We sell welding equipment to small fabrication shops that weld short runs and can't give up floor space to a fixed robot cell. We want a mobile welding cart with a six-axis collaborative arm of our own, which one person wheels to the work.

1. Volume is 300 a year, at a middle price.
2. The arm carries 10 kg at its flange and reaches at least 1,250 mm from shoulder axis to last wrist axis.
3. Every joint turns at 100°/s or more. The tool returns to a taught point within ±0.1 mm.
4. The tool flange follows ISO 9409-1-50-4-M6.
5. The cart carries our stock power source (350 A MIG/MAG, 660 x 320 x 420 mm, 45 kg, M8 feet at 400 x 200 mm), our wire feeder (240 x 350 x 245 mm, 12 kg) and a 15 kg wire spool (300 mm, bore 52 mm).
6. Supply is 400 V three-phase through a 32 A IEC 60309 inlet, 15 kW in all. Gas comes from off the cart.
7. It passes a 1.0 m clear doorway. Without the arm it is at most 1.5 m long. Loaded, it weighs at most 300 kg.
8. It takes a 400 N push at the handle, 100 N of hung work lead, and a 0.5 g jolt when a wheel meets a cable cover.
9. It stays upright and in place while the arm works at full reach in any direction.
10. It can be stopped from the cart and from where the operator stands. The arm must not drop when power fails. The main switch takes a padlock and sits 0.6 to 1.9 m above the floor.
11. It works indoors among dust, spatter and splashes; the arm's joints meet IP54. No welding current may pass through the arm.

# The design

**1. What the loads are**

The arm sets the hardest case: 10 kg at full reach with the links level. The payload alone puts 10 x 9.81 x 1.4 = 137 N m on the shoulder. With the links I estimate 307 N m there and 123 N m at the elbow. The cart must resist that moment, a 400 N push at the handle and the 0.5 g jolt.

**2. Arm in front, power source behind**

- The arm stands on a front cabinet, its axis 155 mm behind the cart's face. In the middle of the 1,300 mm cart it would lose another 495 mm of reach over its own deck.
- Links of 700 and 586 mm and a wrist link of 114 mm give 1,400 mm. The 150 mm above the request roughly pays back the distance to the cart's face.
- The power source is the counterweight. It lies 1.0 m behind the front castors and gives 45 x 9.81 x 1.0 = 441 N m. The shoulder reducer's peak rating is 433 N m, and everything else behind the castors adds margin.
- Sideways, the cart without its 40 kg arm gives about 210 x 9.81 x 0.297 = 612 N m, with the rear wheels swivelled inward.

**3. Rolling, then standing still**

- Four heavy-duty 100 mm castors with 40 mm wide wheels carry 250 kg each. On an uneven floor one of them can carry half of the 300 kg limit, which is 150 kg. The 0.5 g jolt can raise that to 150 x 1.5 = 225 kg, 75 kg too much for a lighter castor rated 150 kg. A make that stands taller than the 128 mm drawn lifts the whole cart and leaves the frame as it is.
- The front pair is fixed and the rear pair swivels, with brakes on wheel and swivel. Swivelling front castors would let the front slide round when the base joint accelerates, unless they had brakes too. Fixed front wheels resist this by friction, an estimated 750 N m against the joint's 433.
- Jacking feet would hold better, but the operator would have to set them at every stop.

**4. A welded tube frame**

- The base is 50.8 x 3.175 mm square tube in S235. The handle frame is 38.1 x 2.1 mm. At 300 a year, sawn tube and laser-cut sheet need only a welding jig, while a pressed frame would need dies.
- If the two rear posts took the push alone, each would see 200 N x 1,004 mm / 3,250 mm³ = 62 MPa.
- A 15 mm plate under the arm is faced, then drilled, tapped and reamed in the welded frame, so weld distortion does not shift its holes. Four M8 bolts hold the foot. At 433 N m the worst one takes 433 / 0.17 = 2.5 kN.
- The hook is 28 x 6.35 mm steel. With 100 N at its tip, 100 mm out, it sees 66 MPa at a screw hole.

**5. Six joints from three sizes**

Each joint has a 100:1 strain wave reducer, a frameless 48 V motor, a spring-applied brake and two encoder rings. A planetary gearbox with 3 arcminutes of play would move the tool 1.2 mm at 1,400 mm. The 19-bit output ring resolves 1,400 x 2π / 2¹⁹ = 0.017 mm.

| Joints | Needed, links level | Motor x 100 x 0.72 | Joint rated / peak | Speed |
|---|---|---|---|---|
| Base, shoulder | 307 N m (shoulder) | 310 N m | 281 / 433 N m | 120°/s |
| Elbow | 123 N m | 151 N m | 140 / 204 N m | 180°/s |
| Wrists | 15 N m from the payload (156 mm lever) | 36 N m | 35 / 54 N m | 180°/s |

- The shoulder exceeds its average rating in the level pose with 10 kg. A larger reducer does not fit a 150 mm barrel, since this one's flange is already 142 mm. Torch and mount weigh about 3 kg, which brings the shoulder to about 215 N m, so welding stays within the rating. For heavier loads the controller must refuse any program that averages over 281 N m at the shoulder; that check isn't in the model yet. At the 1,250 mm asked, with both links tilted alike, 10 kg needs about 307 x 1,250 / 1,400 = 274 N m; farther out it can only be held briefly.
- The base joint's crossed roller bearing is rated at about 580 N m of tilting moment, against the 433 N m that the shoulder's reducer may pass.
- Brakes of 6, 3 and 0.8 N m hold 600, 300 and 80 N m through the gearing, before friction helps.

**6. Housings and links**

- Housings, link tubes and elbow are sand-cast A356, heat treated to T6. Their branches and cored cable ways would waste most of a billet, and 300 carts don't repay die-casting tools.
- Bearing and reducer seats are turned afterwards. The upper arm tapers from 126 to 104 mm with a 4.5 mm wall. At its shoulder end, 433 N m gives 433,000 / 50,400 = 8.6 MPa.
- The elbow housing is thick where its branch meets the barrel, so that spot needs iron chills to freeze soon enough.

**7. Cables inside, welding current outside**

- The harness runs down the hollow shafts, through tubes of 22.2 mm bore in the large and medium joints and 12.7 mm in the wrists. A tie at each board keeps twist off the crimps.
- The torch cable is too thick for that at 32 mm. It runs outside in two straps.
- A 15 mm phenolic disc separates torch and flange, with separate screws on each side. The live wire spool runs in an insulating cover.

**8. Power and stopping**

- Mains and signals run in separate floor ducts to a front cabinet with a fan and a filter.
- A stop button on the rear rail and one on a pendant open the same two-channel relay. It drops the welding supply at once and the motor supply after 0.3 s; then the brakes close.
- Each brake also closes if its motor supply fails.
- The padlockable main switch sits 780 mm above the floor.

**Making**

- Tube: sawn, drilled, welded and powder coated.
- Panels, deck and brackets: laser cut and folded, or left flat.
- Foot, caps, motor cases and output discs: turned 6061-T6.
- Motor shafts: turned 42CrMo4, hardened at the seal and ground.
- Bought: reducers, motors, brakes, encoders, bearings, castors, switchgear, torch.

**Assembly and service**

1. Weld and coat the frame; fit castors, ducts, the wired electrical plate, bulkhead and top cover.
2. Fit power source, spool stand and feeder.
3. Build the arm from the foot outward; elbow and wrist go on as groups built beforehand. Each motor is built on the bench and slides in from its cap end.
4. Fit disc, bracket and torch, then the remaining panels; plugs and wire spool go in last.
5. In service a motor comes out through its cap end without breaking a bond. The joint is opened in place, which is slower than swapping a whole module.

**Check against the brief**

- Volume: the processes suit 300 a year. Price: not costed.
- Payload 10 kg: met for starts, stops and short holds; missed for a whole cycle with the links level, 307 against 281 N m. That stays open: the shoulder needs a larger reducer and barrel, unless the buyer, still to be asked, needs 10 kg only to 1,250 mm. At the 1,250 mm asked it needs about 274 N m, only 7 N m under the limit and scaled from an estimate, so the shoulder's torque there is to be measured on the first arm.
- Reach: met, 1,400 mm against 1,250. Joint speed: met, 120°/s at the slowest against 100.
- Repeatability ±0.1 mm: to be tested.
- Tool flange: met, four M6 on 50 mm, 63 mm boss, 31.5 mm recess, 6 mm pin.
- Power source, feeder and spool: carried. The three windows in each rear flange leave the power source tight for air, so its temperature at full duty is to be tested. If it runs hot, the side panels need openings beside its louvres.
- Supply and inlet: met, 15,000 / (√3 x 400) = 22 A of 32 A. Gas: met, by a coupling at the back.
- Doorway of 1,000 mm: met, 778 mm over the breaker toggles and the filter, and 897 mm with both brake pedals swung outward.
- Length: met, 1,353 mm over the main switch handle, of 1,500.
- Mass: estimated at 250 kg; to be weighed.
- Push and hook: met, 62 and 66 MPa where S235 yields at 235.
- Jolt: met for the equipment's mounts, with about 52 MPa in both spool stand and feeder bracket, whose weaker steel, DC01, can yield from 140; the power source puts 221 N on four M8 bolts. The castors meet it by their rating, with 225 kg on 250 kg; they are to be tested.
- Upright: met in work, with 441 N m forward and 612 sideways against 433. A power failure at speed closes a 600 N m brake, so the tipping moment of that stop is still to be worked out. Staying in place: to be tested on a smooth floor.
- Stops and holding brakes: provided, to be tested. Main switch: met, 780 mm, between 600 and 1,900.
- IP54: lip seals, O-rings and wear rings are fitted; to be tested. The cabinet's breaker window lets in dust and splashes round the breakers: it needs a cover, which the model lacks.
- Welding current kept out of the arm: provided by the disc, though only 2 mm of it separates the flange's pin from the nearest bracket screw; to be tested, and the screws moved if it leaks.

Two further trade-offs remain. The torch holder limits the last wrist joint to about 110° one way and 140° the other. The first wrist housing is also thick at its branch, so I will section the first castings.

design.py (build123d, millimetres) builds the pieces and their assembly, and ends with product, the parts list, where each made piece names the folder of its shop programs. Its other words: bodies: what moves as one, the first standing still; joins: how the copies of a body hold; joints: a tree, each at 0 in the pose drawn; couples: gears, screws, belts and cables; rolls: how it runs on the floor; cables: drawn only; order: each copy with the way it comes from, and how far; show: about six seconds of the product at work; along: threaded on before the wire is fixed; yearly: how many are made in a year; spec: the ratings, loads, sizes and flows of such a product; drives: what moves each axis; tools: tool points with their payload. Part 1 of 5:

FILE: design.py
"""Mobile cobot welding cart: a six-axis arm with a MIG torch on a four-castor cart."""

import math
from functools import cache
from types import SimpleNamespace as Sizes

from build123d import *


# ---------------------------------------------------------------- threads and screws
PITCH = {2.5: 0.45, 3: 0.5, 4: 0.7, 5: 0.8, 6: 1, 8: 1.25, 10: 1.5, 12: 1.75, 16: 2}
CLEAR = {2.5: 2.9, 3: 3.4, 4: 4.5, 5: 5.5, 6: 6.6, 8: 9, 10: 11}
HEAD = {2.5: 4.5, 3: 5.5, 4: 7, 5: 8.5, 6: 10, 8: 13, 10: 16}  # ISO 4762
KEY = {2.5: 2, 3: 2.5, 4: 3, 5: 4, 6: 5, 8: 6, 10: 8, 16: 8}
BUTTON = {4: (7.6, 2.2, 2.5), 5: (9.5, 2.75, 3), 6: (10.5, 3.3, 4), 8: (14, 4.4, 5), 10: (17.5, 5.5, 6)}  # ISO 7380: head, height, key
RUN_OUT = 2.5  # pitches of drilled hole under a blind thread
SLIP, CASE_PLAY, PILOT_PLAY = 0.04, 0.06, 0.1  # play of bonded seats and small pilots, of a motor's pilot, and of the pilots between two links
SEAT = 0.01  # a ball bearing's ring sits so tight on its shaft, k5
TUBE_PRESS = 0.03  # a cable tube sits so tight in its output disc
LEAD = 0.5  # lead-in chamfer
WASHER_T = 1.6
# Blind rivet nuts as set, by thread; the neck folds to a collar behind the wall
RIVET_NUT = {4: Sizes(hole=6, head=7, collar=8, fold=1, thread=4.5), 5: Sizes(hole=7, head=8, collar=9.5, fold=1.3, thread=5.5),
             6: Sizes(hole=9, head=10, collar=12, fold=1.5, thread=6.5), 8: Sizes(hole=11, head=12, collar=14.8, fold=1.7, thread=8)}

# ---------------------------------------------------------------- cart frame
WIDTH, LENGTH, CABINET = 760, 1300, 310
RAIL, RAIL_WALL = 50.8, 3.175
POST, POST_WALL, HANDLE_WALL = 38.1, 3.175, 2.1
TUBE_R = 4
THIN, SHEET, PLATE = 1.52, 1.9, 3.04  # stock gauges
BEND_R = 2
CASTOR = Sizes(wheel=100, tread=40, high=128, plate=(100, 85, 3), holes=(80, 60), trail=38, hub=44, x=335, front=60, back=80)
PAD_T = 9.53
RAIL_Z = CASTOR.high + PAD_T
DECK_Z = RAIL_Z + RAIL
MOUNT_Z = 666  # the arm's mounting face
RAIL_X = (WIDTH - RAIL) / 2
POST_X = WIDTH / 2 - THIN - POST / 2
POST_YS = (THIN + POST / 2, CABINET - THIN - POST / 2)
TIE_X, COVER_SCREW_YS = 335, (62, CABINET - 62)
PANEL_SCREW_ZS, SIDE_SCREW_IN = (293, 551), 6
BAY_SPAN = POST_YS[1] - POST_YS[0] - POST
ARM_PLATE = Sizes(wide=260, thick=15, dowel_deep=10.5)
ARM_Y = CABINET / 2
HANDLE_X, HANDLE_YS, HANDLE_Z = 266, (859, LENGTH - RAIL / 2), 1211
MID_RAIL_Z, STOP_RAIL_Z = 1009, 855  # middles
SHELF_Z, FEEDER_DECK_Z = 540, 598  # tops of their rails
SERVICE_HOLES = (-200, -150, -25, 25, 150, 200)
SIDE_RAIL_HOLE, POST_BOLT_ZS = 120, (1158, 1190)
HOOK_ZS, SPARE_ZS, REAR_SPARE_ZS = (838, 868), (907, 927), (1067, 1190)
WING_SCREW_ZS, POST_WAY_ZS = (300, 630, 960), (225, 790)  # in a rear post: the side panel's screws, and the ways of the cables that run inside it
SPOOL = Sizes(d=300, wide=100, bore=52, nut=48, x=-72, y=1090, z=365, hub=20, stand_t=6.35, stand_wide=80, bolts=(36, 48))  # its hub faces the open back
SPOOL_COVER = Sizes(d=334, wall=2.5, split=80, lap=12, deep=148, way=138)
SERVICE_PLATE = Sizes(x=177, wide=136, y=1190, inlet=290, gas=(208, 497), way=(140, 215))  # set back, so that nothing on it stands proud of the frame
SWITCH_PLATE = Sizes(x=120, wide=120, y=HANDLE_YS[1] - POST / 2, z=780, low=725, top=STOP_RAIL_Z + 10, glands=56, way_y=1236)  # hangs on the rear rail, with the main switch at hand height (IEC 60204-1)
FLOOR_DUCT = Sizes(xs=(115, 200), y=750, size=(560, 40, 40), screws=(576, 0), slots=27)  # signals and mains apart
CROSS_YS = (POST_YS[1], SPOOL.y, HANDLE_YS[0])
FLANGE_SCREW_YS = (100, 375, 650, 925, 1200)
FLOOR = Sizes(half=338, front=42, back=1254)

# ---------------------------------------------------------------- panels
RETURN, PANEL_GAP = 12, 0.5  # folded edges of the cabinet, and the gaps between its panels
FRONT_PLAY = 1.5  # of the front panel's folds over each post, for powder and the scatter of welding and folding
VENT = Sizes(y=161, z=502, face=125, hole=92)
WINDOW = Sizes(y=159, z=337, wide=130, high=47, screws=172)
WING_BACK, WING_TOP, WING_FLANGE, WING_STRIP, WING_LIP = 1255, 1005, 38, 20, 33
WING_EDGE = ((CABINET, MOUNT_Z), (759, 700, 350), (937, WING_TOP, 220), (WING_BACK, WING_TOP))  # corners and radii of the S curve
WING_WINDOW = Sizes(wide=62, high=110, zs=(620, 745, 870))  # in each rear flange: they open the power source's sockets and louvres to the back
CHEVRON = Sizes(first=409, pitch=54, count=14, rows=(332, 527), back=43, high=48, slot=9)
BULKHEAD_SCREW_XS, WAY_Z = (-200, 0, 200), 260
GLANDS = {16: Sizes(xs=(40, 85, 130, 272), bore=10, thread=7, flats=19, high=23, nut=(22, 5)), 25: Sizes(xs=(175, 225, -295), bore=17, thread=9, flats=30, high=30, nut=(32, 6))}  # M16 and M25 x 1.5
BULKHEAD_WAYS = [(x, WAY_Z) for gland in GLANDS.values() for x in gland.xs]
GROMMET, POST_GROMMET = Sizes(hole=25, bore=19, wall=PLATE), Sizes(hole=20, bore=15, wall=HANDLE_WALL)
DECK = Sizes(half=245, lip=30, back=878, way=(-125, 470), clamp=(150, 700), pad=(130, 1), keeper=(80, 2), pendant=(150, 370))
PENDANT = Sizes(size=(140, 64, 38), stop=-38, enable=30)  # hand-held, on 5 m of cord; parked on the deck by its magnets
FEEDER = Sizes(x=-125, wide=240, front=440, crest=570, back=790, high=245, nose=40, feet=(180, 220), foot_y=640, outlet=(-150, 700), heads=((476, 50), (554, 190), (675, 220), (762, 163), (723, 46)),
               plate=(30, 96), plate_at=(542, 93), couplings=((-150, 605), (-90, 625)), coupling=50)
EURO = Sizes(d=54, flange=8, m=44, thread=12, nut=36, body=48, long=102, ferrule=36, ferrule_long=90)  # the torch cable's plug on the feeder
FEEDER_BRACKET = Sizes(lip=25, foot=42, screws=160, z=200)
WELDER = Sizes(long=660, deep=320, high=420, y=1060, cover=45, feet=(400, 200), lid=24, heads=((-215, 375), (215, 375), (0, 312)), end_head=(307, 398))
SOCKET = Sizes(x=WELDER.long / 2 - WELDER.cover + 5, y=80, z=70, room=125, pin=13, deep=18)  # set back under each end frame
WELD_PLUG, CONTROL_PLUG = Sizes(d=34, long=50, boot=26, at=33, reach=75), Sizes(d=24, long=40)
COIL = Sizes(x=248, y=790, turns=((34, 818, 92), (17, 850, 116), (17, 814, 80), (0, 852, 112), (0, 826, 96), (-17, 846, 110), (-17, 820, 88), (-32, 815, 72)))  # each turn: place along the hook, top, radius
HOOK = Sizes(wide=28, thick=6.35, top=881, low=788, out=100, tip=858, radius=30)

# ---------------------------------------------------------------- switchgear
BACKPLATE = Sizes(half=376, low=215, top=610, y=POST_YS[1] - POST / 2 - PLATE)
BACKPLATE_SCREW_ZS = (250, 590)
DIN = Sizes(wide=35, high=7.5, z=530, long=520, pitch=120, screws=5)  # top-hat rail, EN 60715
CONTROLLER = Sizes(x=-120, z=320, size=(245, 180, 90), screws=(265, 140))
FILTER = Sizes(x=150, z=380, size=(90, 50, 40), screws=(106, 0))
EARTH_BAR = Sizes(x=150, z=320, size=(110, 12, 12), screws=(126, 0))
DUCT = Sizes(z=440, size=(520, 25, 40), screws=(536, 0), slots=25)
EARTH_STUD = Sizes(m=5, long=10, flange=12, seat=1.5)  # its flange bears the whole ring of the lug
LUG = Sizes(hole=5.3, ring=9.5, thick=1, neck=8.3, barrel=5.6, crimp=6.2, sleeve=6.7, sleeve_long=13.5)  # crimp ring terminal M5, 4 to 6 mm2
END_STOP = (9.5, 46, 32)
BARB = 0.6  # of the catches on a top-hat rail
BREAKER = Sizes(deep=50, nose=8, edge=12, span=146, high=60, rail=136, screws=120)
STOP = Sizes(side=68, high=55, screws=(50, 0), x=175)  # boxes of the stop and reset buttons, the network socket and the gas coupling
MAINS_BOX = Sizes(side=100, high=55, screws=(80, 0), entry=12)  # of the inlet and the main switch
CEE = Sizes(shroud=63.4, bore=58, deep=46, pcd=30.3, pin=6, earth=8)  # IEC 60309-2, 32 A, five poles

# ---------------------------------------------------------------- arm
SHOULDER_HEIGHT, UPPER_ARM, FOREARM, WRIST_OFFSET, WRIST_LINK, FLANGE_DROP = 180, 700, 586, 159, 114, 106
UPPER_OFFSET, FORE_OFFSET = 165, 45  # of the links' axes from the base axis; the upper arm stands square to its joints
TURN, LEAN, BEND, ROLL, TWIST = 1.5, 31.6, 113.5, 94.3, -3
FOOT = Sizes(d=190, high=84, rim=16, neck=72, bore=136, top=14, way=100, pcd=170, pocket=30, pocket_at=91.5, seat=14, dowel=8)
SEAM, WEAR_T = 1, 0.8  # running gap between two links, and the ring that nearly fills it
CAP = Sizes(lid=2, ring=7, spigot=5, cord=1.5, m=2.5, screw=10, sunk=4.2, bevel=3)
PLUG_ANGLE = Sizes(link=0, through=60, brake=140, motor=180, encoder=300)  # of each lead about a joint's axis from its branch, and of its plug on the board
BOARD_TURN = 120  # the board sits turned so far from its leads, which gives each a service loop
LEAD_SPREAD = 11  # degrees between the motor's phases
BOARD_T = 1.6
ONWARD_PLUG = Sizes(pegs=5.82, peg=3)  # Micro-Fit 3.0 right-angle header: its pegs, from the middle of its pins
MICRO_FIT, XT30, JST_PH = 18, 21, 8  # from a right-angle header's pins to the end of its plug
GUIDE = Sizes(play=1.2, wall=1, dip=6, high=4, radius=6, rim=1.5, slit=3)  # leads the harness from the board into the cable tube
SEAL_LEAD = Sizes(long=2, angle=20)  # on the motor shaft's nose
MARK = Sizes(wide=2.4, deep=1, long=4)  # notches on both sides of each seam, which line up at the joint's zero
COUPLER = Sizes(long=25, high=11, foot=2.5, peg=5, back=6, plug=14, plug_high=8.3, mated=8)  # Micro-Fit 3.0, wire to wire, on a push-in clip in each spigot
FOOT_SOCKET = Sizes(angle=118, z=34, at=80, seat=38, m=25, thread=12, clamp=14, flats=27, high=10, coupling=23, nose=12, plug=62, cable=13)  # M23 hybrid connector, behind the foot
TIE = Sizes(wide=2.5, thick=1, hole=3)  # holds the link harness to the board
RING_COUNT, PILOT_DEEP, CASE_FLANGE, BRAKE_PILOT, ENCODER_T = 12, 3, 4, 1.5, 4
READER = Sizes(high=11, grip=7, screws=14, screw=12, peg=2, pegs=6)  # the encoders' reading head


class JointSize(Sizes):
    """One size of joint. z runs from the face of the link that it drives toward its cap."""

    __hash__ = object.__hash__

    def __init__(self, **sizes):
        super().__init__(**sizes)
        self.z_ring = self.disc + self.height
        self.z_case = self.z_ring + self.ledge
        self.z_stack = self.z_case + self.m + 1 + self.winding
        self.z_wall = self.z_stack + self.stack + self.winding + 1
        self.z_brake = self.z_wall + 9
        self.z_rear = self.z_brake - self.rear[2] - 0.1
        self.z_head = self.z_brake + self.brake_high
        self.z_board = self.z_head + self.standoff
        self.z_leads = self.z_stack + self.stack + self.winding / 2
        self.z_end = self.z_head + 1 + ENCODER_T
        self.z_mouth = self.z_end + 1 + ENCODER_T
        self.z_nut, self.z_shoulder = self.z_mouth - self.nut.high, self.z_end - 2
        self.z_hub = self.z_ring - self.web - 5
        self.z_seal = self.z_hub - self.seal[2]
        self.z_nose, self.nose = self.z_seal - 0.5, self.wave_pilot - SLIP
        self.coil_room, self.harness = self.stator - 2 * self.rim + 1.6, 2.2 * self.strand
        self.cap_pcd = self.barrel - 7
        self.case_pilot = self.bore - 1
        self.case_pcd = self.case + self.case_m + 4
        self.brake_seat, self.flats, self.encoder_seat = self.rear[0] - 1, self.rear[0] - 3.5, self.rear[0] - 4.5


# peak is the reducer's limit for starting and stopping; rated is the lower of its limit on average and the motor's torque through it at 72%.
# Sizes 32 and 25 are of the high-torque series. With 10 kg and the links level, the elbow holds 123 N m. The shoulder then holds 307 N m: within its
# motor's lasting 310 and its reducer's peak, but not for a whole cycle, as on any arm with this barrel. All but barrel and ring is inside the housings
# onward: the plugs of the harness that goes down the hollow axis, each along and across the line of its tie; all leave 13 mm of free wire or more before the tie.
# They pass the cable bush ready made: twelve Micro-Fit ways are 20.6 across corners, in 21.7; on the wrist an XT30 is 11.4 and four JST PH ways 10.8, in 12.2
LARGE = JointSize(
    name="Large", barrel=150, ring=12, bore=137, ledge=13, disc=5, pilot=116, thread=9.5, dowel=4,
    frame=32, flange=142, flange_t=22, flange_pcd=132, body=115, height=42, ring_pcd=100, flex_bore=84, m=5, out_screw=35, ring_screw=20,
    wave=80, web=8, wave_pilot=40, wave_pcd=50, wave_m=4, wave_screw=16, front=(70, 90, 10), rear=(40, 52, 7), clip=(37.5, 1.75, 4.7),
    stator=115, stack=25, winding=6.5, air_gap=87, rotor=72, rim=2.8, slots=24, poles=28, wire=2, leads=2, lead_hole=5.4, pin_pitch=4.2,
    shaft_bore=29.5, seal=(40, 47, 4), tube=28, tube_bore=22.225, bush_lip=23.5, nut=Sizes(m=25, pitch=0.75, flats=30, high=2.5), case=121, case_m=4, case_screw=12,
    brake=86, brake_high=24, brake_pcd=76, brake_screw=25, encoder=52, standoff=20, board=120, board_hole=22, plug_at=53, onward=((35, -27, MICRO_FIT),), pegs=10.7, tie_at=16, strand=3,
    series="high-torque ", gear_nm=178, motor_nm=4.3, brake_nm=6, rated=281, peak=433, speed=120, grams=(1450, 1300, 350, 920, 367, 720))
MEDIUM = JointSize(
    name="Medium", barrel=118, ring=10, bore=106, ledge=10, disc=4, pilot=86, thread=8.5, dowel=4,
    frame=25, flange=110, flange_t=19, flange_pcd=102, body=90, height=34, ring_pcd=77, flex_bore=66, m=4, out_screw=30, ring_screw=16,
    wave=61, web=6, wave_pilot=35, wave_pcd=42, wave_m=3, wave_screw=12, front=(50, 65, 7), rear=(40, 52, 7), clip=(37.5, 1.75, 4.7),
    stator=85, stack=20, winding=5.5, air_gap=63, rotor=51, rim=2.2, slots=18, poles=20, wire=1.6, leads=2, lead_hole=4.6, pin_pitch=3,
    shaft_bore=29.5, seal=(35, 42, 4), tube=28, tube_bore=22.225, bush_lip=23.5, nut=Sizes(m=25, pitch=0.75, flats=30, high=2.5), case=91, case_m=3, case_screw=12,
    brake=82, brake_high=18, brake_pcd=74, brake_screw=20, encoder=52, standoff=12, board=102, board_hole=22, plug_at=45.8, onward=((31, -25, MICRO_FIT),), pegs=4.7, tie_at=16, strand=2.2,
    series="high-torque ", gear_nm=87, motor_nm=2.1, brake_nm=3, rated=140, peak=204, speed=180, grams=(680, 600, 150, 460, 170, 420))
SMALL = JointSize(
    name="Small", barrel=94, ring=8, bore=82, ledge=8, disc=3, pilot=62, thread=7.5, dowel=3,
    frame=17, flange=80, flange_t=16, flange_pcd=74, body=62, height=26, ring_pcd=54, flex_bore=46, m=3, out_screw=25, ring_screw=12,
    wave=41, web=5, wave_pilot=20, wave_pcd=25, wave_m=2.5, wave_screw=10, front=(30, 42, 7), rear=(25, 37, 7), clip=(23.9, 1.2, 3.4),
    stator=60, stack=10, winding=4.5, air_gap=43, rotor=33, rim=1.8, slots=18, poles=20, wire=1.6, leads=1, lead_hole=4, pin_pitch=3,
    shaft_bore=17.5, seal=(20, 26, 4), tube=16.5, tube_bore=12.7, bush_lip=14, nut=Sizes(m=15, pitch=0.5, flats=18, high=2.5), case=66, case_m=3, case_screw=12,
    brake=58, brake_high=15, brake_pcd=50, brake_screw=16, encoder=36, standoff=15, board=79, board_hole=14, plug_at=33.8, onward=((23.2, 26, XT30), (34, 0, JST_PH)), pegs=0, tie_at=11, strand=2.2,
    series="", gear_nm=24, motor_nm=0.5, brake_nm=0.8, rated=35, peak=54, speed=180, grams=(270, 230, 60, 138, 54, 190))
RATIO = 100
DOWEL_LONG = 10  # of the pin that clocks each output

# Spigots that carry the link tubes: diameter, length, bore, and their ring of countersunk screws
SHOULDER_SPIGOT = Sizes(d=120, long=22, bore=100, sleeve=134, m=6, screw=16, count=12)
ELBOW_SPIGOT = Sizes(d=90, long=20, bore=74, sleeve=101.6, m=5, screw=12, count=8)
FORE_SPIGOT = Sizes(d=75, long=20, bore=59, sleeve=85.6, m=5, screw=12, count=8)
WRIST_SPIGOT = Sizes(d=66, long=18, bore=52, sleeve=75.6, m=4, screw=10, count=8)
BAND_T, BAND_STRETCH, SUNK, SOCKET_PLAY = 1.2, 1, 0.5, 0.06


class Housing(Sizes):
    """A barrel that ends at z = end, with a branch along x at z = at: neck across at its face, root across at the axis."""

    __hash__ = object.__hash__


BASE = Housing(size=LARGE, end=177, at=SHOULDER_HEIGHT - FOOT.high, reach=84, neck=150, root=145, blend=6, room=132, drives=LARGE, spigot=None)
SHOULDER = Housing(size=LARGE, end=193, at=UPPER_OFFSET - BASE.reach, reach=88, neck=142, root=146, blend=8, room=130, drives=None, spigot=SHOULDER_SPIGOT)
ELBOW = Housing(size=MEDIUM, end=133, at=70, reach=72, neck=104, root=110, blend=10, room=92, drives=None, spigot=ELBOW_SPIGOT)
WRIST = Housing(size=SMALL, end=113, at=WRIST_LINK / 2, reach=WRIST_LINK / 2, neck=94, root=90, blend=9, room=78, drives=SMALL, spigot=None)
WRIST_1 = Housing(size=SMALL, end=113, at=WRIST_OFFSET - FORE_OFFSET - WRIST.reach, reach=60, neck=78, root=83, blend=11, room=66, drives=None, spigot=WRIST_SPIGOT)
BEND_DEEP, BEND_REACH = UPPER_OFFSET - ELBOW.at - FORE_OFFSET, 110  # of the forearm's axis from the elbow's seam, and to its end
# Round sections through the elbow: a point (x, z) on the inside of the bend, and the one across from it
BEND_SKIN = (((59, 0), (-59, 0)), ((59.5, -2), (-56, -27)), ((61, -3.5), (-42, -56)), ((65, -5), (-14, -80)), ((74, -5.7), (23, -92)), ((90, -6), (67, -94)), ((BEND_REACH, -6), (BEND_REACH, -94)))
BEND_ROOM = (((39, -2), (-39, -2)), ((41, -10), (-44, -28)), ((46, -15), (-35, -53)), ((56, -17), (-10, -74)), ((71, -18), (25, -85)), ((89, -18), (67, -82)), ((BEND_REACH, -18), (BEND_REACH, -82)))
UPPER_TUBE = Sizes(long=UPPER_ARM - SHOULDER.reach - ELBOW.reach, low=126, high=ELBOW.neck, wall=4.5, strap=204, clip=255, clip_angle=24)
FORE_TUBE = Sizes(long=FOREARM - BEND_REACH - WRIST_1.reach, low=88, high=WRIST_1.neck, wall=4, strap=135)
UPPER_SKIN = ((SHOULDER_SPIGOT.sleeve, 20), (UPPER_TUBE.low, 27))  # from the sleeve to the taper: (diameter, z)
FORE_SKIN = ((FORE_SPIGOT.sleeve, FORE_SPIGOT.long), (FORE_TUBE.low, FORE_SPIGOT.long))
COLLAR = Sizes(d=SHOULDER.neck, straight=19, long=32, top=130, stretch=2)
STRAP = Sizes(wide=18, thick=2.5)

# ---------------------------------------------------------------- wrist end and torch; z = 0 is the last joint's seam
HUB = Sizes(d=92, rim=6, seat=84, long=13, m=4, count=6, screw=30)
TOOL = Sizes(d=88, face=FLANGE_DROP - WRIST.at, boss=63, boss_high=5, pcd=50, recess=31.5, recess_deep=6, pin=6, room=54, floor=15, side_z=-26, ports=(90, 270))  # ISO 9409-1-50-4-M6
TOOL_BOARD = Sizes(d=46, pcd=36, standoff=5)
TOOL_PLUG_AT, LIGHT_ANGLE = 13, 30  # radius of the tool board's plugs, and the way of the light ring's lead
LIGHT_WAY = Sizes(wide=4, deep=5.5)  # notch in the hub's end, which takes that lead as the ring slides on; neutral-cure silicone closes it
INSULATOR = Sizes(d=82, thick=15, pcd=66, seat=7, pocket=13)
BRACKET = Sizes(d=80, thick=16, wide=36, upstand=50, wall=12, blend=12, screws=(8, 32), pins=(-8, 43))
MOUNT_PIN = Sizes(d=6, long=12, deep=7, angle=22.5)  # a round and a diamond pin in each of the bracket's seats
TORCH_PIN = Sizes(d=4, at=21, long=6)  # on the torch's collar: it goes into the holder one way only
HOLDER = Sizes(x=130, d=56, top_d=58, top_long=55, bore=32, long=160, above=96, flat=26, pinch_z=-30, pinch_angles=(16, -90), sunk=21)
TORCH = Sizes(collar=55, collar_long=36, nut=56, nut_long=44, neck=27, straight=222, radius=80, angle=45, tail=12, ring=34, ring_long=14, nozzle=76, nozzle_d=31, mouth=15.5, cable=32, gas_at=5,
              proud=12, stub=24, stub_long=12)  # the body ends the cable, and screws into the collar by its stub
TIP_THREAD = Sizes(m=10, pitch=1, long=10, deep=12)  # of the tip holder in the nozzle seat


# ================================================================ features that many pieces share
UP, DOWN = (Align.CENTER, Align.CENTER, Align.MIN), (Align.CENTER, Align.CENTER, Align.MAX)


def profile(*corners):
    """Half section of a round piece: corners (diameter, z) or (diameter, z, chamfer)."""
    with BuildSketch(Plane.XZ) as half:
        Polygon(*[(c[0] / 2, c[1]) for c in corners], align=None)
        for d, z, size in (c for c in corners if len(c) > 2):
            chamfer(half.vertices().sort_by_distance((d / 2, z, 0))[0], size)
    return half.sketch


def folded(plane, thick, *corners):
    """Section of bent sheet, which lies to the left of corners (u, v) or (u, v, inside radius)."""
    skin = [Vector(c[0], c[1]) for c in corners]
    ways = [(b - a).normalized() for a, b in zip(skin, skin[1:])]
    left = [Vector(-w.Y, w.X) for w in ways]
    back = [p + (a + b) * (thick / (1 + a.dot(b))) for p, a, b in zip(skin, left[:1] + left, left + left[-1:])]
    with BuildSketch(plane) as section:
        Polygon(*skin, *back[::-1], align=None)
        for k in range(1, len(skin) - 1):
            radius = corners[k][2] if len(corners[k]) > 2 else BEND_R
            outer, inner = (skin[k], back[k]) if ways[k - 1].cross(ways[k]).Z > 0 else (back[k], skin[k])
            fillet(section.vertices().sort_by_distance(outer)[0], radius + thick)
            fillet(section.vertices().sort_by_distance(inner)[0], radius)
    return section.sketch


def on(point, way, x=None):
    """A place whose z points along way."""
    return Location(Plane(point, z_dir=way, x_dir=x))


def ring(pcd, count, z=0, start=0):
    """Places on a bolt circle."""
    return [Rot(0, 0, start + 360 * k / count) * Pos(pcd / 2, 0, z) for k in range(count)]


def radial(d, z, angle):
    """A place on a round face, looking outward."""
    return Rot(0, 0, angle) * on((d / 2, 0, z), (1, 0, 0), (0, 0, 1))


def grid(wide, deep):
    """The corners of a hole pattern; one row if it has no depth."""
    return [(x, y) for x in (-wide / 2, wide / 2) for y in sorted({-deep / 2, deep / 2})]


def row(pitch, count):
    return [pitch * (k - (count - 1) / 2) for k in range(count)]


FLIP = Rot(180, 0, 0)


def drill(places, d, deep):
    """Holes that go down from places."""
    with Locations(*places):
        Cylinder(d / 2, deep, align=DOWN, mode=Mode.SUBTRACT)


def tap_blind(places, m, deep):
    """Blind threads, and the core hole that runs on under them."""
    drill(places, m, deep)
    drill(places, m - PITCH[m], deep + RUN_OUT * PITCH[m])


def thread(place, m, deep, male=False, pitch=None):
    """A thread of a bought piece, going down from place."""
    return {"male": male, "d": m, "pitch": pitch or PITCH[m], "from": point(place), "to": point(place, 0, 0, -deep)}


def point(place, *xyz):
    return [round(v, 3) for v in (place * Pos(*xyz or (0, 0, 0))).position]


def way(place, *xyz):
    return [round(v, 5) for v in (place * Pos(*xyz)).position - place.position]


# ================================================================ standard parts
def key_socket(z, across, deep):
    with BuildSketch(Plane.XY.offset(z)) as socket:
        RegularPolygon(across / 2, 6, major_radius=False)
    extrude(socket.sketch, amount=-deep, mode=Mode.SUBTRACT)


@cache
def make_cap_screw(m, long):
    with BuildPart() as screw:
        revolve(profile((0, -long), (m, -long, min(0.12 * m, 0.6)), (m, 0), (HEAD[m], 0), (HEAD[m], m, 0.08 * m), (0, m)), Axis.Z)
        key_socket(m, KEY[m], 0.55 * m)
    return screw.part


@cache
def make_button_screw(m, long):
    head, high, key = BUTTON[m]
    with BuildPart() as screw:
        with BuildSketch(Plane.XZ):
            with BuildLine():
                Polyline((0.2 * head, high), (0, high), (0, -long), (0.4 * m, -long), (m / 2, 0.1 * m - long), (m / 2, 0), (head / 2, 0), (head / 2, 0.15 * high))
                RadiusArc((head / 2, 0.15 * high), (0.2 * head, high), -0.55 * head)
            make_face()
        revolve(axis=Axis.Z)
        key_socket(high, key, 0.6 * high)
    return screw.part


@cache
def make_sunk_screw(m, long):
    with BuildPart() as screw:
        revolve(profile((0, -long), (m, -long, 0.1 * m), (m, -0.62 * m), (2.24 * m, 0), (0, 0)), Axis.Z)
        key_socket(0, BUTTON[m][2], 0.44 * m)
    return screw.part


def make_set_screw(m, long):
    with BuildPart() as screw:
        revolve(profile((0, -long), (m, -long, 0.6), (m, 0), (0, 0)), Axis.Z)
        key_socket(0, KEY[m], 0.39 * long)
    return screw.part


def make_hex_bolt(m, long, across=13, high=5.3):
    with BuildPart() as bolt:
        revolve(profile((0, -long), (m, -long, 0.6), (m, 0), (0, 0)), Axis.Z)
        with BuildSketch():
            RegularPolygon(across / 2, 6, major_radius=False)
        extrude(amount=high)
    return bolt.part


def make_rivet_nut(m, wall):
    n = RIVET_NUT[m]
    neck = wall + n.fold
    with BuildPart() as nut:
        revolve(profile((m + 0.7, 0), (n.head, 0), (n.hole, (n.hole - n.head) / 2), (n.hole, -wall), (n.collar, -wall), (n.collar, -neck), (n.hole, -neck), (n.hole, -neck - n.thread, 0.4),
                        (m, -neck - n.thread), (m, -neck), (m + 0.7, -neck)), Axis.Z)
    return nut.part


def rivet_nut_holes(places, m, wall):
    n = RIVET_NUT[m]
    drill(places, n.hole, wall)
    with Locations(*places):
        Cone(n.head / 2 - 1, n.head / 2, 1, align=DOWN, mode=Mode.SUBTRACT)


def make_nut(m, across, high, flange=0):
    with BuildPart() as nut:
        with BuildSketch():
            RegularPolygon(across / 2, 6, major_radius=False)
        extrude(amount=high)
        if flange:
            Cylinder(flange / 2, 1, align=UP)
        Hole(m / 2)
    return nut.part


@cache
def make_ring(bore, outside, high):
    with BuildPart() as part:
        Cylinder(outside / 2, high, align=UP)
        Hole(bore / 2)
    return part.part


def make_dowel(d, long):
    with BuildPart() as dowel:
        revolve(profile((0, 0), (d, 0, d / 10), (d, long, d / 10), (0, long)), Axis.Z)
    return dowel.part


def make_diamond_pin(d, long):
    """Its upper half bears only across y, so the distance to the round dowel is free."""
    with BuildPart() as pin:
        add(make_dowel(d, long))
        with BuildSketch(Plane.XY.offset(long / 2)):
            Circle(d)
            Polygon((d / 3, 0), (0, 0.75 * d), (-d / 3, 0), (0, -0.75 * d), align=None, mode=Mode.SUBTRACT)
        extrude(amount=long / 2, mode=Mode.SUBTRACT)
    return pin.part


def ball_track(d, outside, wide, play, mode):
    with Locations((0, 0, wide / 2)):
        Torus((d + outside) / 4, 0.14 * (outside - d) + play, mode=mode)


def make_inner_race(d, outside, wide):
    """With its row of balls."""
    land = d + 0.32 * (outside - d)
    with BuildPart() as race:
        revolve(profile((d, 0), (land, 0), (land, wide), (d, wide)), Axis.Z)
        ball_track(d, outside, wide, 0, Mode.ADD)
    return race.part


def make_outer_race(d, outside, wide):
    land = outside - 0.32 * (outside - d)
    with BuildPart() as race:
        revolve(profile((land, 0), (outside, 0, 0.3), (outside, wide, 0.3), (land, wide)), Axis.Z)
        ball_track(d, outside, wide, 0.05, Mode.SUBTRACT)
    return race.part


def make_circlip(s):
    """For a DIN 471 groove, with its lugs turned inward: its outline is a circle that runs free in the brake's bore."""
    groove, thick, wide = s.clip
    with BuildPart() as clip:
        with BuildSketch():
            Circle(groove / 2 + wide)
            Circle(groove / 2, mode=Mode.SUBTRACT)
            Rectangle(4.2, groove + 2 * wide, align=(Align.CENTER, Align.MAX), mode=Mode.SUBTRACT)
            with PolarLocations((groove + wide) / 2, 2, -108, 72):
                Circle(wide / 4, mode=Mode.SUBTRACT)
        extrude(amount=thick)
    return clip.part


def make_shaft_seal(s):
    """It sits in the output disc; its lip faces the reducer's grease, and runs on the motor shaft's hardened nose."""
    d, outside, wide = s.seal
    with BuildPart() as seal:
        revolve(profile((d - 0.4, wide - 0.6), (d + 1, 0), (outside, 0, 0.3), (outside, wide), (outside - 2, wide), (outside - 2, 1), (d + 2.4, 1), (d + 1, wide - 0.3)), Axis.Z)
    return seal.part


def make_standoff(high):
    with BuildPart() as standoff:
        with BuildSketch():
            RegularPolygon(2.75, 6, major_radius=False, rotation=30)
        extrude(amount=high)
        Cylinder(1.5, 6, align=DOWN)
        drill([Pos(0, 0, high)], 3, min(high - 0.5, 6))
    return standoff.part


def cap_groove(s):
    return s.bore - 1.6 * CAP.cord


def make_cap_seal(s):
    with BuildPart() as seal:
        Torus((cap_groove(s) + CAP.cord) / 2, CAP.cord / 2)
    return seal.part


# ================================================================ the joint module
def output_holes(s, z=0):
    return ring(s.flange_pcd, RING_COUNT, z, 15)


def clock_hole(s, z=0):
    return Pos(0, s.flange_pcd / 2, z)


def dowel_deep(s):
    return DOWEL_LONG - s.disc + 0.5


def ring_holes(s, z):
    return ring(s.ring_pcd, RING_COUNT, z)


def wave_holes(s, z):
    return ring(s.wave_pcd, 4, z)


def case_holes(s, z):
    return ring(s.case_pcd, 4, z, 45)


def brake_holes(s, z):
    return ring(s.brake_pcd, 3, z, 60)


def board_holes(s, z):
    return ring(s.brake_pcd, 3, z)


def cap_holes(s, z):
    return ring(s.cap_pcd, 4, z, 45)


def jack_holes(s, z):
    """Two of the cap's own screws, turned in here, lift it off its O-ring; the ring hides them."""
    return ring(s.cap_pcd, 2, z)


def head_holes(s, z, apart=READER.screws):
    return [Rot(0, 0, PLUG_ANGLE.encoder) * Pos(s.encoder / 2 + 6, y, z) for y in (-apart / 2, apart / 2)]


def release_holes(s):
    """Two screws, turned in here, free this one brake without power, once its link is propped."""
    return ring(s.brake_pcd, 2, s.z_head, 30)


def puller_holes(s):
    return ring((s.encoder + s.encoder_seat) / 2, 2, ENCODER_T)


def zero_marks(face, d):
    return [face * p for p in ring(d + MARK.wide - 2 * MARK.deep, 2, 0, 90)]


def tie_place(s):
    return Rot(0, 0, PLUG_ANGLE.through) * Pos(s.tie_at, 0, 0)


def tie_holes_in_board(s):
    return [tie_place(s) * Pos(0, side * (s.harness + TIE.thick) / 2, BOARD_T) for side in (-1, 1)]


def lead_holes(s):
    return [radial(s.case, s.z_leads, PLUG_ANGLE.motor + k * LEAD_SPREAD) for k in (-1, 0, 1)]


def brake_grip(s):
    return s.brake_screw - 6


def make_flexspline(s):
    """The reducer's output: hat-shaped flexspline and the outer ring of the crossed roller bearing."""
    top, cup = s.disc + s.flange_t, s.wave + 0.8
    with BuildPart() as part:
        revolve(profile((s.flex_bore, s.disc, 0.3), (s.flange, s.disc, LEAD), (s.flange, top, LEAD), (s.body + 0.6, top), (s.body + 0.6, s.disc + 4), (cup + 1.6, s.disc + 4),
                        (cup + 1.6, s.z_ring - 1), (cup, s.z_ring - 1), (cup, s.disc + 3), (s.flex_bore, s.disc + 3)), Axis.Z)
        drill(output_holes(s, top), CLEAR[s.m], s.flange_t)
    return part.part


def make_circular_spline(s):
    """The reducer's fixed part: circular spline and the inner ring of the crossed roller bearing."""
    with BuildPart() as part:
        revolve(profile((s.wave + 3, s.disc + 4.3), (s.body, s.disc + 4.3), (s.body, s.z_ring, LEAD), (s.wave + 3, s.z_ring)), Axis.Z)
        drill([Pos(0, 0, s.z_ring)], s.front[1] + 1, 1)
        drill(ring_holes(s, s.z_ring), s.m, 2 * s.m)
    return part.part


def make_wave_generator(s):
    front, hub = s.z_ring - s.web, s.front[0] + 3.5
    with BuildPart() as part:
        revolve(profile((s.wave_pilot, front), (s.wave - 9, front), (s.wave - 9, front - 4), (s.wave, front - 4), (s.wave, s.z_ring - 1.5), (hub, s.z_ring - 1.5), (hub, s.z_ring), (s.wave_pilot, s.z_ring, 0.3)), Axis.Z)
        drill(wave_holes(s, s.z_ring), CLEAR[s.wave_m], s.web)
    return part.part


BUSH_Z = 1 - PILOT_DEEP  # the cable bush is shut in between this lip and the cable tube


def make_output_disc(s):
    """Its hub carries the lip seal, and below it the cable tube, pressed down to a shoulder."""
    seat, hub, room, floor = s.tube - TUBE_PRESS, s.seal[1] + 6, s.wave_pilot + 2, s.z_nose - 1
    with BuildPart() as disc:
        revolve(profile((s.bush_lip, -PILOT_DEEP), (s.pilot - PILOT_PLAY, -PILOT_DEEP, LEAD), (s.pilot - PILOT_PLAY, 0), (s.flange, 0, 0.3), (s.flange, s.disc, 0.3), (s.flex_bore - SLIP, s.disc),
                        (s.flex_bore - SLIP, s.disc + 2.5, LEAD), (hub, s.disc + 2.5), (hub, s.z_hub, LEAD), (s.seal[1], s.z_hub, LEAD), (s.seal[1], s.z_seal), (room, s.z_seal), (room, floor),
                        (seat, floor, LEAD), (seat, 0), (s.bush_lip + 1.2, 0), (s.bush_lip + 1.2, BUSH_Z), (s.bush_lip, BUSH_Z)), Axis.Z)
        drill(output_holes(s, s.disc), CLEAR[s.m], s.disc)
        drill([clock_hole(s, s.disc)], s.dowel + 0.2, s.disc)
    return disc.part


def make_cable_tube(s):
    """Guards the harness from the motor shaft, which it nowhere touches, and brings the output's angle back to the encoder."""
    with BuildPart() as tube:
        revolve(profile((s.tube_bore, 0), (s.tube, 0, 0.3), (s.tube, s.z_shoulder), (s.nut.m, s.z_shoulder), (s.nut.m, s.z_mouth, 0.3), (s.tube_bore, s.z_mouth)), Axis.Z)
    return tube.part


def make_motor_encoder_ring(s):
    with BuildPart() as part:
        add(make_ring(s.encoder_seat + SLIP, s.encoder, ENCODER_T))
        drill(puller_holes(s), 3, ENCODER_T)
    return part.part


def make_output_encoder_ring(s):
    """A thin nut in its recess, set to 2 N m with thread lock, clamps its hub on the cable tube's shoulder."""
    bore, recess, under = s.nut.m + SLIP, s.encoder - 7, s.z_mouth - ENCODER_T
    with BuildPart() as part:
        revolve(profile((bore, s.z_shoulder), (s.tube, s.z_shoulder), (s.tube, under), (s.encoder, under), (s.encoder, s.z_mouth), (recess, s.z_mouth), (recess, s.z_nut), (bore, s.z_nut)), Axis.Z)
    return part.part


def make_cable_bush(s):
    bore, neck, flange, mouth = s.tube_bore - 0.5, s.bush_lip - 0.1, s.bush_lip + 1.1, -PILOT_DEEP - 1.5
    with BuildPart() as bush:
        revolve(profile((bore, 0), (flange, 0), (flange, BUSH_Z), (neck, BUSH_Z), (neck, mouth), (bore, mouth, 0.4)), Axis.Z)
    return bush.part


def make_cable_guide(s):
    """Stands still in the board's hole and reaches into the turning tube; the tie holds the harness on its saddle. z = 0 is the board's underside."""
    skirt, neck, reach = s.tube_bore - GUIDE.play, s.board_hole - 0.4, s.tie_at + 3
    bore, low, top = skirt - 2 * GUIDE.wall, s.z_mouth - GUIDE.dip - s.z_board, BOARD_T + GUIDE.high
    with BuildPart() as guide:
        revolve(profile((bore, low), (skirt, low), (skirt, -1), (neck, 0), (neck, BOARD_T), (2 * reach + 4, BOARD_T), (2 * reach + 4, top), (bore, top)), Axis.Z)
        fillet(guide.edges().filter_by(GeomType.CIRCLE).group_by(Axis.Z)[-1].sort_by(SortBy.RADIUS)[0], GUIDE.radius)
        fillet(guide.edges().filter_by(GeomType.CIRCLE).group_by(Axis.Z)[0].sort_by(SortBy.RADIUS)[0], 0.6)
        with BuildSketch(Plane.XY.offset(low)):
            Circle(s.board_hole / 2 + GUIDE.rim)
            Rectangle(reach, s.harness, align=(Align.MIN, Align.CENTER))
            Rectangle(reach, GUIDE.slit, align=(Align.MAX, Align.CENTER), mode=Mode.SUBTRACT)  # the cores go in here, one by one
        extrude(amount=top - low, mode=Mode.INTERSECT)
    return guide.part


def make_harness_tie(s):
    high = BOARD_T + GUIDE.high + s.harness + 0.5
    with BuildPart() as tie:
        with BuildSketch(Plane.YZ):
            with Locations((0, high / 2)):
                RectangleRounded(s.harness + 2 * TIE.thick, high + 2 * TIE.thick, TIE.thick)
                Rectangle(s.harness, high, mode=Mode.SUBTRACT)
        extrude(amount=TIE.wide / 2, both=True)
    return tie.part


def clip_z(s):
    return s.z_rear + s.rear[2] + 0.05


def make_motor_shaft(s):
    front, rear, rotor = s.front[0] + SEAT, s.rear[0] + SEAT, s.rotor - SLIP
    z_front, z_rotor, groove, end = s.z_ring + s.front[2] + 0.1, s.z_stack - 2, clip_z(s), s.z_end
    tip = s.nose - 2 * SEAL_LEAD.long * math.tan(math.radians(SEAL_LEAD.angle))
    with BuildPart() as shaft:
        revolve(profile((s.shaft_bore, s.z_nose), (tip, s.z_nose), (s.nose, s.z_nose + SEAL_LEAD.long), (s.nose, s.z_ring), (front, s.z_ring, 0.3), (front, z_front),
                        (s.front[0] + 3.5, z_front), (s.front[0] + 3.5, z_rotor - 2), (s.rotor + 4, z_rotor - 2), (s.rotor + 4, z_rotor), (rotor, z_rotor), (rotor, z_rotor + s.stack + 4, LEAD),
                        (s.rear[0] + 3.5, z_rotor + s.stack + 4), (s.rear[0] + 3.5, s.z_rear), (rear, s.z_rear), (rear, groove), (s.clip[0], groove), (s.clip[0], groove + s.clip[1] + 0.1),
                        (rear, groove + s.clip[1] + 0.1), (rear, s.z_brake + 5, 0.3), (s.brake_seat, s.z_brake + 5), (s.brake_seat, s.z_head + 1), (s.encoder_seat, s.z_head + 1),
                        (s.encoder_seat, end, 0.3), (s.shaft_bore, end)), Axis.Z)
        with Locations(*ring(s.flats + 10, 2, s.z_brake + 7)):  # two flats drive the brake disc
            Box(10, 30, s.brake_high, align=UP, mode=Mode.SUBTRACT)
        tap_blind([p * FLIP for p in wave_holes(s, s.z_ring)], s.wave_m, s.wave_screw - s.web + 1)
    return shaft.part


def make_stator(s):
    outer, inner, top = s.stator - 2 * s.rim, s.air_gap + 2.6, s.z_stack + s.stack
    with BuildPart() as stator:
        revolve(profile((s.air_gap, s.z_stack), (inner, s.z_stack), (inner, s.z_stack - s.winding, 1), (outer, s.z_stack - s.winding, 1), (outer, s.z_stack), (s.stator, s.z_stack),
                        (s.stator, top), (outer, top), (outer, top + s.winding, 1), (inner, top + s.winding, 1), (inner, top), (s.air_gap, top)), Axis.Z)
        with Locations(*ring(s.air_gap, s.slots, s.z_stack)):
            Box(2.4, 1.2, s.stack, align=UP, mode=Mode.SUBTRACT)
    return stator.part


def make_rotor(s):
    with BuildPart() as rotor:
        with BuildSketch(Plane.XY.offset(s.z_stack - 2)):
            Circle(s.air_gap / 2 - 0.6)
            Circle(s.rotor / 2, mode=Mode.SUBTRACT)
            with PolarLocations(s.air_gap / 2 - 0.6, s.poles):
                Rectangle(4, 0.5, mode=Mode.SUBTRACT)
        extrude(amount=s.stack + 4)
    return rotor.part


def make_motor_case(s):
    seat, shoulder, lip, top = s.stator + SLIP, s.coil_room, s.rear[1] - 3.5, s.z_stack + s.stack
    with BuildPart() as case:
        revolve(profile((seat, s.z_case, LEAD), (s.case_pilot - CASE_PLAY, s.z_case, LEAD), (s.case_pilot - CASE_PLAY, s.z_case + CASE_FLANGE), (s.case, s.z_case + CASE_FLANGE), (s.case, s.z_brake + BRAKE_PILOT, LEAD),
                        (s.brake + SLIP, s.z_brake + BRAKE_PILOT, 0.3), (s.brake + SLIP, s.z_brake), (s.rear[1], s.z_brake, 0.3), (s.rear[1], s.z_rear), (lip, s.z_rear), (lip, s.z_wall), (shoulder, s.z_wall), (shoulder, top), (seat, top)), Axis.Z)
        drill(case_holes(s, s.z_case + CASE_FLANGE), CLEAR[s.case_m], CASE_FLANGE)
        drill(brake_holes(s, s.z_brake), 3, s.z_brake - s.z_wall)
        drill(lead_holes(s), s.lead_hole, 6)
    return case.part


def make_lead_sleeve(s):
    """z = 0 is the outside of the motor case."""
    with BuildPart() as sleeve:
        with Locations((0, 0, 0.5)):
            Cylinder((s.lead_hole - SLIP) / 2, (s.case - s.coil_room) / 2 + 0.8, align=DOWN)
        Hole(s.lead_hole / 2 - 0.5)
    return sleeve.part


def make_brake(s):
    bore, slot, z = s.rear[1] - 3, s.brake_pcd - 14, s.z_head - 6
    with BuildPart() as brake:
        revolve(profile((bore, s.z_brake), (s.brake, s.z_brake, LEAD), (s.brake, s.z_head, LEAD), (bore, s.z_head), (bore, z + 3), (slot, z + 3), (slot, z), (bore, z)), Axis.Z)
        drill(brake_holes(s, s.z_head), CLEAR[3], s.brake_high)
        drill(brake_holes(s, s.z_head), 6.2, s.brake_high - brake_grip(s))
        drill(board_holes(s, s.z_head) + release_holes(s), 3, 7)
        drill(head_holes(s, s.z_head), 2.5, 6)
        drill(head_holes(s, s.z_head, READER.pegs), READER.peg + 0.02, 2.5)
    return brake.part


def make_brake_disc(s):
    with BuildPart() as disc:
        with BuildSketch(Plane.XY.offset(s.z_head - 5.9)):
            Circle(s.brake_seat / 2 + 0.05)
            Rectangle(s.flats + 0.1, s.brake, mode=Mode.INTERSECT)
        hub = extrude(amount=2.8, mode=Mode.PRIVATE)
        with Locations((0, 0, s.z_head - 5.9)):
            Cylinder(s.brake_pcd / 2 - 7.5, 2.8, align=UP)
        add(hub, mode=Mode.SUBTRACT)
    return disc.part


def make_encoder_head(s):
    with BuildPart() as head:
        with BuildSketch(Plane.XY.offset(s.z_head)):
            with Locations(Rot(0, 0, PLUG_ANGLE.encoder) * Pos(s.encoder / 2 + 5, 0)):
                RectangleRounded(11, READER.screws + 7, 2)
            Circle(s.encoder / 2 + 0.3, mode=Mode.SUBTRACT)
        extrude(amount=READER.high)
        drill(head_holes(s, s.z_head + READER.high), CLEAR[2.5], READER.high)
        drill(head_holes(s, s.z_head + READER.high), HEAD[2.5] + 0.5, READER.high - READER.grip)
        with Locations(*head_holes(s, s.z_head, READER.pegs)):  # they set its gap to the rings
            Cylinder(READER.peg / 2, 2, align=DOWN)
    return head.part


def make_driver_board(s):
    with BuildPart() as board:
        Cylinder(s.board / 2, BOARD_T, align=UP)
        Hole(s.board_hole / 2)
        drill(board_holes(s, BOARD_T), 3.2, BOARD_T)
        if s.pegs:
            along, across, _ = s.onward[0]
            drill([Rot(0, 0, PLUG_ANGLE.through) * Pos(along + x, across + ONWARD_PLUG.pegs, BOARD_T) for x, _ in grid(s.pegs, 0)], ONWARD_PLUG.peg, BOARD_T)
        drill(tie_holes_in_board(s), TIE.hole, BOARD_T)
    return board.part


# ================================================================ housings, caps and links
def make_cap(s):
    """z = 0 is the barrel's end."""
    spigot, crown, top = s.bore - 0.1, s.barrel - 2 * s.ring - 0.2, CAP.lid + CAP.ring
    with BuildPart() as cap:
        revolve(profile((0, top - 2), (crown - 4, top - 2), (crown - 4, -CAP.spigot), (spigot, -CAP.spigot, LEAD), (spigot, -3.5), (cap_groove(s), -3.5), (cap_groove(s), -1.5), (spigot, -1.5),
                        (spigot, 0), (s.barrel, 0), (s.barrel, CAP.lid), (crown, CAP.lid), (crown, top, LEAD), (0, top)), Axis.Z)
        drill(cap_holes(s, CAP.lid), CLEAR[CAP.m], CAP.lid)
        drill(jack_holes(s, CAP.lid), CAP.m, CAP.lid)
    return cap.part

def make_cap_ring(s):
    bore = s.barrel - 2 * s.ring
    with BuildPart() as clamp:
        revolve(profile((bore, 0, 0.3), (s.barrel, 0), (s.barrel, CAP.ring, CAP.bevel), (bore, CAP.ring, 0.3)), Axis.Z)
        drill(cap_holes(s, CAP.ring), CLEAR[CAP.m], CAP.ring)
        drill(cap_holes(s, CAP.ring), HEAD[CAP.m] + 0.3, CAP.sunk)
    return clamp.part


def make_wear_ring(s):
    return make_ring(s.flange + 0.6, s.barrel - 0.6, WEAR_T)


def branch(h, x=None):
    """The face of a housing's branch."""
    return on((h.reach if x is None else x, 0, h.at), (1, 0, 0), (0, 0, 1))


def spigot_holes(spigot, d):
    return [radial(d, spigot.long / 2, 360 * (k + 0.5) / spigot.count) for k in range(spigot.count)]


def coupler_hole(spigot):
    return radial(spigot.d, spigot.long / 2, 90)


def coupler_seat(spigot):
    """In the spigot's bore: z looks at its axis, and x out of its end."""
    return radial(spigot.bore, spigot.long / 2, 90) * FLIP


COUPLER_Z, COUPLER_MOUTH = COUPLER.foot + COUPLER.high / 2, COUPLER.long - COUPLER.back


def plug_body(columns, play=0, mode=Mode.ADD):
    with Locations((COUPLER_MOUTH - COUPLER.mated, 0, COUPLER_Z)):
        Box(COUPLER.plug, 3 * columns + 0.85 + play, COUPLER.plug_high + play, align=(Align.MIN, Align.CENTER, Align.CENTER), mode=mode)


def make_link_socket(columns):
    """Ends a joint's lead; its mouth stands out of the spigot."""
    with BuildPart() as socket:
        with Locations((-COUPLER.back, 0, COUPLER.foot)):
            Box(COUPLER.long, 3 * columns + 3.9, COUPLER.high, align=(Align.MIN, Align.CENTER, Align.MIN))
        revolve(profile((0, -6), (COUPLER.peg, -6, LEAD), (COUPLER.peg, 0.35), (8, 0.35), (8, COUPLER.foot), (0, COUPLER.foot)), Axis.Z)
        plug_body(columns, 0.2, Mode.SUBTRACT)
    return socket.part


def make_link_plug(columns):
    with BuildPart() as plug:
        plug_body(columns)
        with BuildSketch(Plane.XZ):  # latch
            with Locations((COUPLER_MOUTH, COUPLER_Z + COUPLER.plug_high / 2)):
                Polygon((1, 0), (3, 0), (3, 1.5), (6, 1.5), (6, 2.7), (-5, 2.7), (-5, 1.5), (1, 1.5), align=None)
        extrude(amount=1.7, both=True)
    return plug.part


def add_spigot(face, spigot):
    with Locations(face):
        Cylinder(spigot.d / 2, spigot.long - LEAD, align=UP)
    with Locations(face * Pos(0, 0, spigot.long - LEAD)):
        Cone(spigot.d / 2, spigot.d / 2 - LEAD, LEAD, align=UP)
    drill([face * Pos(0, 0, spigot.long)], spigot.bore, spigot.long)
    drill([face * p for p in spigot_holes(spigot, spigot.d)], spigot.m, (spigot.d - spigot.bore) / 2 + 1)
    drill([face * coupler_hole(spigot)], COUPLER.peg, (spigot.d - spigot.bore) / 2 + 1)


def add_output_seat(face, s):
    """Pilot recess and threads for the output of a joint."""
    with Locations(face):
        Cylinder(s.pilot / 2, PILOT_DEEP + 1, align=DOWN, mode=Mode.SUBTRACT)
        Cone(s.pilot / 2 - 1, s.pilot / 2 + 0.3, 1.3, align=DOWN, mode=Mode.SUBTRACT)
    tap_blind([face * p for p in output_holes(s)], s.m, s.thread)
    drill([face * clock_hole(s)], s.dowel - 0.02, dowel_deep(s) + 0.5)
    drill(zero_marks(face, s.barrel), MARK.wide, MARK.long)


@cache
def housing_skin(h, stock=0):
    """Barrel and branch, blended into each other; the casting has stock on its three faces."""
    over = 30
    with BuildPart() as skin:
        with Locations((0, 0, -over)):
            Cylinder(h.size.barrel / 2, h.end + 2 * over, align=UP, rotation=(0, 0, 180))
        with Locations(branch(h, 0)):
            Cone(h.root / 2, (h.neck + (h.neck - h.root) * over / h.reach) / 2, h.reach + over, align=UP)
        fillet([e for e in skin.edges() if e.geom_type not in (GeomType.CIRCLE, GeomType.LINE)], h.blend)
        with Locations((h.reach + stock, 0, SEAM - stock)):
            Box(400, 400, h.end - SEAM + 2 * stock, align=(Align.MAX, Align.CENTER, Align.MIN), mode=Mode.INTERSECT)
    return skin.part


def window(h):
    return h.spigot.bore if h.spigot else h.drives.pilot - 4


@cache
def housing_room(h):
    """The cored cable way through the branch; it passes behind the ledge."""
    s = h.size
    with BuildPart() as room:
        with Locations(branch(h, 0)):
            Cylinder(h.room / 2, h.reach - (7 if h.spigot else 14), align=UP)
        fillet(room.faces().sort_by(Axis.X)[-1].edges(), 3)
        with Locations(branch(h, 0)):
            Cylinder(window(h) / 2, h.reach, align=UP)
        with Locations((0, 0, s.z_case + CASE_FLANGE + 1)):
            Box(400, 400, 200, align=DOWN, mode=Mode.SUBTRACT)
        with Locations(branch(h)):
            Cylinder(window(h) / 2, h.reach - s.barrel / 2 - 2, align=DOWN)
    return room.part


def housing_bore(h):
    """Corners of the turned inside, from the mouth to the cap."""
    s = h.size
    mouth, floor = s.flange + 1.5, s.z_ring - PILOT_DEEP
    return [(mouth + 1, SEAM), (mouth, SEAM + LEAD), (mouth, floor), (s.body + SLIP + 1, floor), (s.body + SLIP, floor + LEAD), (s.body + SLIP, s.z_ring), (s.front[1] + 1, s.z_ring), (s.front[1], s.z_ring + LEAD),
            (s.front[1], s.z_case), (s.case_pilot, s.z_case), (s.case_pilot, s.z_case + CASE_FLANGE - 1), (s.bore, s.z_case + CASE_FLANGE), (s.bore, h.end - 0.8), (s.bore + 0.6, h.end)]


def make_housing(h):
    s = h.size
    with BuildPart() as housing:
        add(housing_skin(h))
        revolve(profile((0, SEAM), *housing_bore(h), (0, h.end)), Axis.Z, mode=Mode.SUBTRACT)
        add(housing_room(h), mode=Mode.SUBTRACT)
        if h.spigot:
            add_spigot(branch(h), h.spigot)
        else:
            add_output_seat(branch(h), h.drives)
        drill(ring_holes(s, s.z_case), CLEAR[s.m], s.ledge)
        drill(case_holes(s, s.z_case), s.case_m, s.ledge + PILOT_DEEP)
        tap_blind(cap_holes(s, h.end), CAP.m, 7)
        drill(zero_marks(Pos(0, 0, SEAM) * FLIP, s.barrel), MARK.wide, MARK.long)
    return housing.part


def foot_bolts(z):
    return ring(FOOT.pcd, 4, z)


def foot_dowels(z):
    return ring(FOOT.pcd, 2, z, 45)


FOOT_PORT = radial(2 * FOOT_SOCKET.at, FOOT_SOCKET.z, FOOT_SOCKET.angle)


def make_foot():
    roof = FOOT.high - FOOT.top
    with BuildPart() as foot:
        revolve(profile((FOOT.bore, 0, 1), (FOOT.d, 0, 1), (FOOT.d, FOOT.rim), (LARGE.barrel, FOOT.neck), (LARGE.barrel, FOOT.high), (FOOT.way, FOOT.high), (FOOT.way, roof), (FOOT.bore, roof)), Axis.Z)
        add_output_seat(Pos(0, 0, FOOT.high), LARGE)
        with BuildSketch(Plane.XY.offset(FOOT.seat)):  # pockets for the bolts
            with PolarLocations(FOOT.pocket_at + FOOT.pocket / 2, 4):
                SlotCenterToCenter(FOOT.pocket, FOOT.pocket)
        extrude(amount=FOOT.high, mode=Mode.SUBTRACT)
        drill(foot_bolts(FOOT.seat), CLEAR[8], FOOT.seat)
        drill([p * FLIP for p in foot_dowels(0)], FOOT.dowel + 0.02, 11)
        drill([FOOT_PORT * FLIP], FOOT_SOCKET.seat, FOOT.d / 2 - FOOT_SOCKET.at + 1)
        drill([FOOT_PORT], FOOT_SOCKET.m, FOOT_SOCKET.thread + 3)
    return foot.part


def make_foot_socket():
    """A clamp at its back grips the base joint's harness."""
    f = FOOT_SOCKET
    with BuildPart() as socket:
        revolve(profile((8, -f.thread), (8, -f.thread - f.clamp), (18, -f.thread - f.clamp, 2), (18, -f.thread), (f.m, -f.thread, LEAD), (f.m, 0), (f.coupling, 0), (f.coupling, f.high + f.nose, LEAD),
                        (0, f.high + f.nose), (0, -f.thread)), Axis.Z)
        with BuildSketch():
            RegularPolygon(f.flats / 2, 6, major_radius=False)
        extrude(amount=f.high)
    return socket.part


def make_foot_plug():
    f = FOOT_SOCKET
    face, end = f.high + f.nose, f.high + f.plug
    with BuildPart() as plug:
        revolve(profile((0, face), (f.coupling, face), (f.coupling, f.high + 2), (27, f.high + 2, 1), (27, face + 10, 1), (24, face + 10), (24, end - 12), (21, end - 12), (21, end, 3), (0, end)), Axis.Z)
    return plug.part


def bend_loft(rows):
    """A body through round sections that fan about the elbow."""
    sections = []
    for (x0, z0), (x1, z1) in rows:
        across = Vector(x0 - x1, 0, z0 - z1)
        with BuildSketch(Plane(((x0 + x1) / 2, 0, (z0 + z1) / 2), x_dir=across, z_dir=(across.Z, 0, -across.X))) as section:
            Circle(across.length / 2)
        sections.append(section.sketch)
    with BuildPart() as body:
        loft(sections)
    return body.part


BEND_END = on((BEND_REACH, 0, -BEND_DEEP), (1, 0, 0), (0, 0, 1))


def make_elbow():
    with BuildPart() as elbow:
        add(bend_loft(BEND_SKIN))
        add(bend_loft(BEND_ROOM), mode=Mode.SUBTRACT)
        add_output_seat(Pos(0, 0, 0), MEDIUM)
        add_spigot(BEND_END, FORE_SPIGOT)
    return elbow.part


def tube_ends(tube, low, high):
    return ((Pos(0, 0, 0), low), (Pos(0, 0, tube.long) * FLIP, high))
